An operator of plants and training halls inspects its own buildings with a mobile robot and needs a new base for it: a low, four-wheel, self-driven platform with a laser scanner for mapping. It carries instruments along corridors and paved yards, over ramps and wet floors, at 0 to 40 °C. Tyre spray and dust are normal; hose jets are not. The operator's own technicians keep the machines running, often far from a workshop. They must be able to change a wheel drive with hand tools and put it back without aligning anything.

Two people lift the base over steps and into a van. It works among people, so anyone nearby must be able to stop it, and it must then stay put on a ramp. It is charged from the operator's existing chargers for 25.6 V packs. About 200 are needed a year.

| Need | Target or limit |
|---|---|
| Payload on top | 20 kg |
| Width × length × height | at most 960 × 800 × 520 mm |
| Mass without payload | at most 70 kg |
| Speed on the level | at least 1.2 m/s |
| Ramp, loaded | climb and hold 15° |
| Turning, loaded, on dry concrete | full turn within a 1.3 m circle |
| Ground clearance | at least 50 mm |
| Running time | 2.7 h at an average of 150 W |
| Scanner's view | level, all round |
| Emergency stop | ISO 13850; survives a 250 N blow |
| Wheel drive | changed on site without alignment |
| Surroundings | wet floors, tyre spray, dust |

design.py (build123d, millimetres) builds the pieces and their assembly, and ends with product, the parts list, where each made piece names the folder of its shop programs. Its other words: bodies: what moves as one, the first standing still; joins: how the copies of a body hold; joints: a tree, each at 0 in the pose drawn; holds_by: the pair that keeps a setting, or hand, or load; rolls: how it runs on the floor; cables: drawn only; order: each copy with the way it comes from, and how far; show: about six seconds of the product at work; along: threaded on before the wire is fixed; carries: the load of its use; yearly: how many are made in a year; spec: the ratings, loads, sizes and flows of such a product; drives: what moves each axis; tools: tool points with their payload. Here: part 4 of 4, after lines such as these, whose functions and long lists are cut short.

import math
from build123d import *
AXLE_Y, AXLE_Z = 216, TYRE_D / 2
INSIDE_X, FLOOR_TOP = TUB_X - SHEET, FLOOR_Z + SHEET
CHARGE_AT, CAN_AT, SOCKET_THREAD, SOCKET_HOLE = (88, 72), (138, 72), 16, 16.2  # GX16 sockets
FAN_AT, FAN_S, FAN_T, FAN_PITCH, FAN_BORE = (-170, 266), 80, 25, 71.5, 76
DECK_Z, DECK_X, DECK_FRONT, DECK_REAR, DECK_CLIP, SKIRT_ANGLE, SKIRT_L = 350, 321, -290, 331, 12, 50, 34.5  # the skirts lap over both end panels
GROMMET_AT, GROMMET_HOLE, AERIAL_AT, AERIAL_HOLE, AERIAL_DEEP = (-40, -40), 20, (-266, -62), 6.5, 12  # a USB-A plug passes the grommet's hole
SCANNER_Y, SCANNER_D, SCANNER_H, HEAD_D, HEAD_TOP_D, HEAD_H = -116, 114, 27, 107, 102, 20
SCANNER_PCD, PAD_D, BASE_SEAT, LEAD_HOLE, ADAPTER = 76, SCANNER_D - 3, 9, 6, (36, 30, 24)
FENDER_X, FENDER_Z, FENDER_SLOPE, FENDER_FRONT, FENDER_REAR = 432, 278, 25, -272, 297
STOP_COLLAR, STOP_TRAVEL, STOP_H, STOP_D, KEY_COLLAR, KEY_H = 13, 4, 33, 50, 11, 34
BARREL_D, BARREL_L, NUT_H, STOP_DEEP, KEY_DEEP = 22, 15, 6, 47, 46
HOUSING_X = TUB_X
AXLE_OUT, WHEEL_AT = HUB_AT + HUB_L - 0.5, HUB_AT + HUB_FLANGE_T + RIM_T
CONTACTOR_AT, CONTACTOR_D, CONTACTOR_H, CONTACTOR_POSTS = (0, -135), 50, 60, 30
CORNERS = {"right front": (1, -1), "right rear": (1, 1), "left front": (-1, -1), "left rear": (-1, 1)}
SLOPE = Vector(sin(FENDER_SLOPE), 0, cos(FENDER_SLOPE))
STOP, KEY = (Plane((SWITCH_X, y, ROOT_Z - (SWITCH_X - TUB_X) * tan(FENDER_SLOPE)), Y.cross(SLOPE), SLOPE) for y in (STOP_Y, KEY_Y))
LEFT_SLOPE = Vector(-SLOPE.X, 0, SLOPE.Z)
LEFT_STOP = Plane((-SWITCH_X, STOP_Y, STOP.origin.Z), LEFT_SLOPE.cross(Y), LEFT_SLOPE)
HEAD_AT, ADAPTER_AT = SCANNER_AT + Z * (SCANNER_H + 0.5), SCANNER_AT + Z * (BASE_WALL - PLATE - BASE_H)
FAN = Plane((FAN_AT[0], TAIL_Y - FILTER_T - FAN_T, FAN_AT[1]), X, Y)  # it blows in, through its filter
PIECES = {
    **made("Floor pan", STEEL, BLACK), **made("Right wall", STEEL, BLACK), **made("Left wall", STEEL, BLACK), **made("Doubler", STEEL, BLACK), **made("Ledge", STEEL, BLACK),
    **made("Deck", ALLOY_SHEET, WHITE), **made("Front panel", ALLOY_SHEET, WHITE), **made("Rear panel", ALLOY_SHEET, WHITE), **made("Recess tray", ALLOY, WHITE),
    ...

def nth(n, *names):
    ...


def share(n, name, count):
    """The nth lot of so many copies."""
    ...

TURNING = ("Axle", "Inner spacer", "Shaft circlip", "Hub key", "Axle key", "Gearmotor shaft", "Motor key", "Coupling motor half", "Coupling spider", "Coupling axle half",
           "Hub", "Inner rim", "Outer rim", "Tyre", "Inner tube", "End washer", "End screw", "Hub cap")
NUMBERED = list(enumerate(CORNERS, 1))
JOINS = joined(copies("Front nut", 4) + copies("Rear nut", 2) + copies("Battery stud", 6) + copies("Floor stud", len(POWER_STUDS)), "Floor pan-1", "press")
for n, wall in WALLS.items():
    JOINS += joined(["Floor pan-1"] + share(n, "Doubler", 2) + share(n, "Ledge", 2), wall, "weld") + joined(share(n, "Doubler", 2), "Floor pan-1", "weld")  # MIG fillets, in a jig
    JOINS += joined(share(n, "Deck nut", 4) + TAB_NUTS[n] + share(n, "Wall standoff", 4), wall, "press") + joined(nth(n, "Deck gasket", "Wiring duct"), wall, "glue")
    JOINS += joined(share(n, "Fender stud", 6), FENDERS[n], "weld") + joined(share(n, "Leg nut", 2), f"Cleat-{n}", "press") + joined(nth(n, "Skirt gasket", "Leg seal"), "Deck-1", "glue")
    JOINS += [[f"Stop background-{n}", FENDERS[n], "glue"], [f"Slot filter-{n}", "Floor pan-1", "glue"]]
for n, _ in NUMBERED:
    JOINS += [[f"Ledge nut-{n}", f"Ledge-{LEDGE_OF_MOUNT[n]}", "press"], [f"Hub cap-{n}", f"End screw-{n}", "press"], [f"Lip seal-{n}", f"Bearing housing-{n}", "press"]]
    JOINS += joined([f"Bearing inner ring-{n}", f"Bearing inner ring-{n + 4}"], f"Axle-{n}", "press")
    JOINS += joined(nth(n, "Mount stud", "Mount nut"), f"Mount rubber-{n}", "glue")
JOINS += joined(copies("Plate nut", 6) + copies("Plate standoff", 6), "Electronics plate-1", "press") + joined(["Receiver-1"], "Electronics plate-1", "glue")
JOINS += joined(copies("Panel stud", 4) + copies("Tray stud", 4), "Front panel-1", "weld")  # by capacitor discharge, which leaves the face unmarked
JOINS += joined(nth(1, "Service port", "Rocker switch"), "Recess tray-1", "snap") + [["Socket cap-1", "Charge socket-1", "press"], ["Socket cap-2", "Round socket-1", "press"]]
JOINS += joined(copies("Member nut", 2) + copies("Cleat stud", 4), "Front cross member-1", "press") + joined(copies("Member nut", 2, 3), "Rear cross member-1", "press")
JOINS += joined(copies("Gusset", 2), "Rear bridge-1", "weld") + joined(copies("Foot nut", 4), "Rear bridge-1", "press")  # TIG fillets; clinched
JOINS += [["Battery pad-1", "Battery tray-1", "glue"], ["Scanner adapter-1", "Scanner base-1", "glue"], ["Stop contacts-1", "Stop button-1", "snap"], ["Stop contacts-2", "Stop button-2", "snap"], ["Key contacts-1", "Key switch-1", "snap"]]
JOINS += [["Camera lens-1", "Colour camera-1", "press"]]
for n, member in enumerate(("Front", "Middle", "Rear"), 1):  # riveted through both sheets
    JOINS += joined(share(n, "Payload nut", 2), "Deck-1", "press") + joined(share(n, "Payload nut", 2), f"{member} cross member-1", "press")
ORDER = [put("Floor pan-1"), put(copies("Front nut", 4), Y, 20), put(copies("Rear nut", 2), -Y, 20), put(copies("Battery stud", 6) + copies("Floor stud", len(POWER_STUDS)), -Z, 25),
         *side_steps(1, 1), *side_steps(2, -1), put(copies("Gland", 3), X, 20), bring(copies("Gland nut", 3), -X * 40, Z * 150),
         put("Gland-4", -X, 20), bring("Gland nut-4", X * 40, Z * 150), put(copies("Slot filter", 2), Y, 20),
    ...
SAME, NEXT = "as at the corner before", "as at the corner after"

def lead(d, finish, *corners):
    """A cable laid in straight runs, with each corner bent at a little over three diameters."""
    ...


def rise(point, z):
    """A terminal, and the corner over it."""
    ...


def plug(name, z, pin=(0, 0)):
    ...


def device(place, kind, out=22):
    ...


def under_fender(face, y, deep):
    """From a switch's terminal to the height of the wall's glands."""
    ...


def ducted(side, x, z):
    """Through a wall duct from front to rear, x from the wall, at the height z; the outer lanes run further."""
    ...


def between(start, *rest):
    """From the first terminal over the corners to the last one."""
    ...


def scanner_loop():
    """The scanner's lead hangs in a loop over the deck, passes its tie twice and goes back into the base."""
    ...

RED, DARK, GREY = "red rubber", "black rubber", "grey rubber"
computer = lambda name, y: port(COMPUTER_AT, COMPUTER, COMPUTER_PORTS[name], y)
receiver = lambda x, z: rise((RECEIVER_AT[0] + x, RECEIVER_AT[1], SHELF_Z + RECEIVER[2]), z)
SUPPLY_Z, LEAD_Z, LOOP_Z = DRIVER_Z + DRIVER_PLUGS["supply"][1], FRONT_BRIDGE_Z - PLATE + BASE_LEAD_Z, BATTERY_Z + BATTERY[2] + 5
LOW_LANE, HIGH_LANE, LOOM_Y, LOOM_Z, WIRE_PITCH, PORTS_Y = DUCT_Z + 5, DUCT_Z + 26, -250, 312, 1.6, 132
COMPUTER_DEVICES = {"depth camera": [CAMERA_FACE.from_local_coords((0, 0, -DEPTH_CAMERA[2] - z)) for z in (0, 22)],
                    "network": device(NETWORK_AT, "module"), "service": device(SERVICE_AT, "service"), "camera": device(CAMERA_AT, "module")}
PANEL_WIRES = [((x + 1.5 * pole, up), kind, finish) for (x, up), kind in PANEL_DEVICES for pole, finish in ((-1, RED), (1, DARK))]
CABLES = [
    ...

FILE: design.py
    # stop circuit, front panel, fan and radio
    lead(5, GREY, *between(under_fender(STOP, 0, STOP_DEEP), (250, SAME, SAME), (215, SAME, NEXT), (125, 190, NEXT), plug("stop", 268))),
    lead(5, GREY, *between(under_fender(LEFT_STOP, 0, STOP_DEEP), (-272, SAME, SAME), (-245, SAME, 240), plug("left stop", 240))),
    lead(3, DARK, *between(rise((CONTACTOR_AT[0], CONTACTOR_AT[1] - 19, FLOOR_TOP + CONTACTOR_H - 4), 240), (230, -230, 250), *ducted(1, 7, LOW_LANE), (230, NEXT, NEXT), plug("coil", 275))),
    lead(3, GREY, *between(device((CHARGE_AT[0] + 4, CHARGE_AT[1] + 3), "socket", 15), *ducted(1, 11, LOW_LANE + 10), (255, NEXT, NEXT), plug("charger", 283))),
    lead(4, GREY, *between(device(CAN_AT, "socket"), *ducted(1, 15, LOW_LANE), (130, 170, SAME), plug("can", LOW_LANE))),
    *[lead(1.2, finish, *between(device(place, kind, 6), (place[0] + 80 - place[1], LOOM_Y - WIRE_PITCH * k, LOOM_Z), (NEXT, SAME, SAME), *ducted(1, 25 - WIRE_PITCH * k, HIGH_LANE),
                                 (-10, NEXT, SAME), plug("panel", HIGH_LANE, (0, 2 * k - 13)))) for k, (place, kind, finish) in enumerate(PANEL_WIRES)],
    lead(3, DARK, *between([FAN.from_local_coords((FAN_S / 2, -30, FAN_T / 2))], (NEXT, SAME, SAME), plug("fan", FAN_AT[1] + 30))),
    lead(4, GREY, *between(receiver(12, 245), plug("receiver", 245))),
    lead(3, DARK, *between(receiver(-12, LOOM_Z), (NEXT, 200, SAME), rise((*AERIAL_AT, DECK_Z - AERIAL_DEEP), LOOM_Z))),
    # the computer's leads
    lead(4, DARK, *between(plug("host", 262), (NEXT, NEXT, SAME), computer("host", PORTS_Y + 8))),
    *[lead(4, DARK, *between(start, *ducted(-1, 7 + 5 * k, LOW_LANE + 6 + 5 * k), (NEXT, NEXT, SAME), computer(name, PORTS_Y))) for k, (name, start) in enumerate(COMPUTER_DEVICES.items())],
    lead(4, DARK, *between([(0, SCANNER_Y + ADAPTER[1] / 2, LEAD_Z)], (SAME, NEXT, SAME), (*GROMMET_AT, SAME), (SAME, SAME, 260),  # a loop on the battery lets the deck be lifted off and unplugged
                           (-110, -60, LOOP_Z), (-20, SAME, SAME), (SAME, 60, SAME), (-130, SAME, SAME), computer("scanner", 80))),
    scanner_loop(),
]

WHEEL_TORQUE, WHEEL_PEAK, WHEEL_SPEED, PAYLOAD = 15, 20, 600, 20  # N m (0.48 and 0.64 at the motor, through 40:1 at 81%), degrees a second, kg

product = {
    "name": "Four-wheel skid-steered robot base with laser scanner",
    "yearly": 200,
    "pieces": PIECES,
    "bodies": {"chassis": ["Floor pan-1"],  # the gearmotors' rotors, the fan's rotor, the rocker and the small buttons move inside their bought units and have no joints
               **{f"{name} wheel": nth(n, *TURNING) + share(n, "Wheel screw", 4) + [f"{piece}-{k}" for piece in ("Bearing inner ring", "Set screw") for k in (n, n + 4)] for n, name in NUMBERED},
               "scanner head": nth(1, "Scanner cap", "Scanner optics"), "mushroom": ["Stop mushroom-1"], "left mushroom": ["Stop mushroom-2"], "key": nth(1, "Key grip", "Key blade")},
    "joins": JOINS,
    "joints": [*[{"name": name, "type": "hinge", "on": "chassis", "moves": f"{name} wheel", "at": [side * (HOUSING_X + WHEEL_AT), end * AXLE_Y, AXLE_Z], "axis": [1, 0, 0]} for name, (side, end) in CORNERS.items()],
               {"name": "scan", "type": "hinge", "on": "chassis", "moves": "scanner head", "at": list(HEAD_AT), "axis": [0, 0, 1]},
               # the stop's latch and the key's detents are inside their units; the twist that releases the stop has no joint
               {"name": "stop", "type": "slide", "on": "chassis", "moves": "mushroom", "at": list(STOP.origin), "axis": list(SLOPE), "range": [-STOP_TRAVEL, 0], "holds_by": nth(1, "Stop mushroom", "Stop button")},
               {"name": "left stop", "type": "slide", "on": "chassis", "moves": "left mushroom", "at": list(LEFT_STOP.origin), "axis": list(LEFT_SLOPE), "range": [-STOP_TRAVEL, 0], "holds_by": nth(2, "Stop mushroom", "Stop button")},
               {"name": "key", "type": "hinge", "on": "chassis", "moves": "key", "at": list(KEY.origin), "axis": list(SLOPE), "range": [0, 90], "holds_by": nth(1, "Key grip", "Key switch")}],
    "rolls": {"along": [0, -1, 0], "wheels": [[name, f"Tyre-{n}"] for n, name in NUMBERED]},
    "drives": [*[{"joint": name, "by": nth(n, "Gearbox", "Gearmotor shaft"), "rated": WHEEL_TORQUE, "peak": WHEEL_PEAK, "speed": WHEEL_SPEED, "brake": True} for n, name in NUMBERED],
               {"joint": "scan", "by": nth(1, "Scanner body", "Scanner optics"), "rated": 0.02, "peak": 0.05, "speed": 3600, "brake": False}],
    "tools": [{"on": "Deck-1", "at": [0, 70, DECK_Z], "payload_kg": PAYLOAD}],
    "carries": [{"on": ["Deck-1"], "newtons": PAYLOAD * 10}],
    "cables": CABLES,
    "order": ORDER,
    "show": [{"move": {"key": 90}, "seconds": 0.5}, {"move": {"roll": 900, "scan": 1800}, "seconds": 2.5, "steady": True}, {"move": {"roll": 0, "scan": 3600}, "seconds": 2.5, "steady": True},
             {"move": {"stop": -STOP_TRAVEL}, "seconds": 0.5}],
    "spec": {"grams": 54000,
             "size": [2 * FENDER_X, 711, 458], "volts": 25.6, "watts": 150, "run_hours": 2.7,
             "loads": [{"on": "Stop button-1", "newtons": 250, "way": list(-SLOPE)}, {"on": "Stop button-2", "newtons": 250, "way": list(-LEFT_SLOPE)},  # a blow of the hand
                       {"on": "Front bridge-1", "newtons": 390, "way": [0, 0, 1]}, {"on": "Rear bridge-1", "newtons": 300, "way": [0, 0, 1]},  # lifted by its handles
                       *[{"joint": name, "newton_metres": WHEEL_PEAK} for name in CORNERS]]},
}
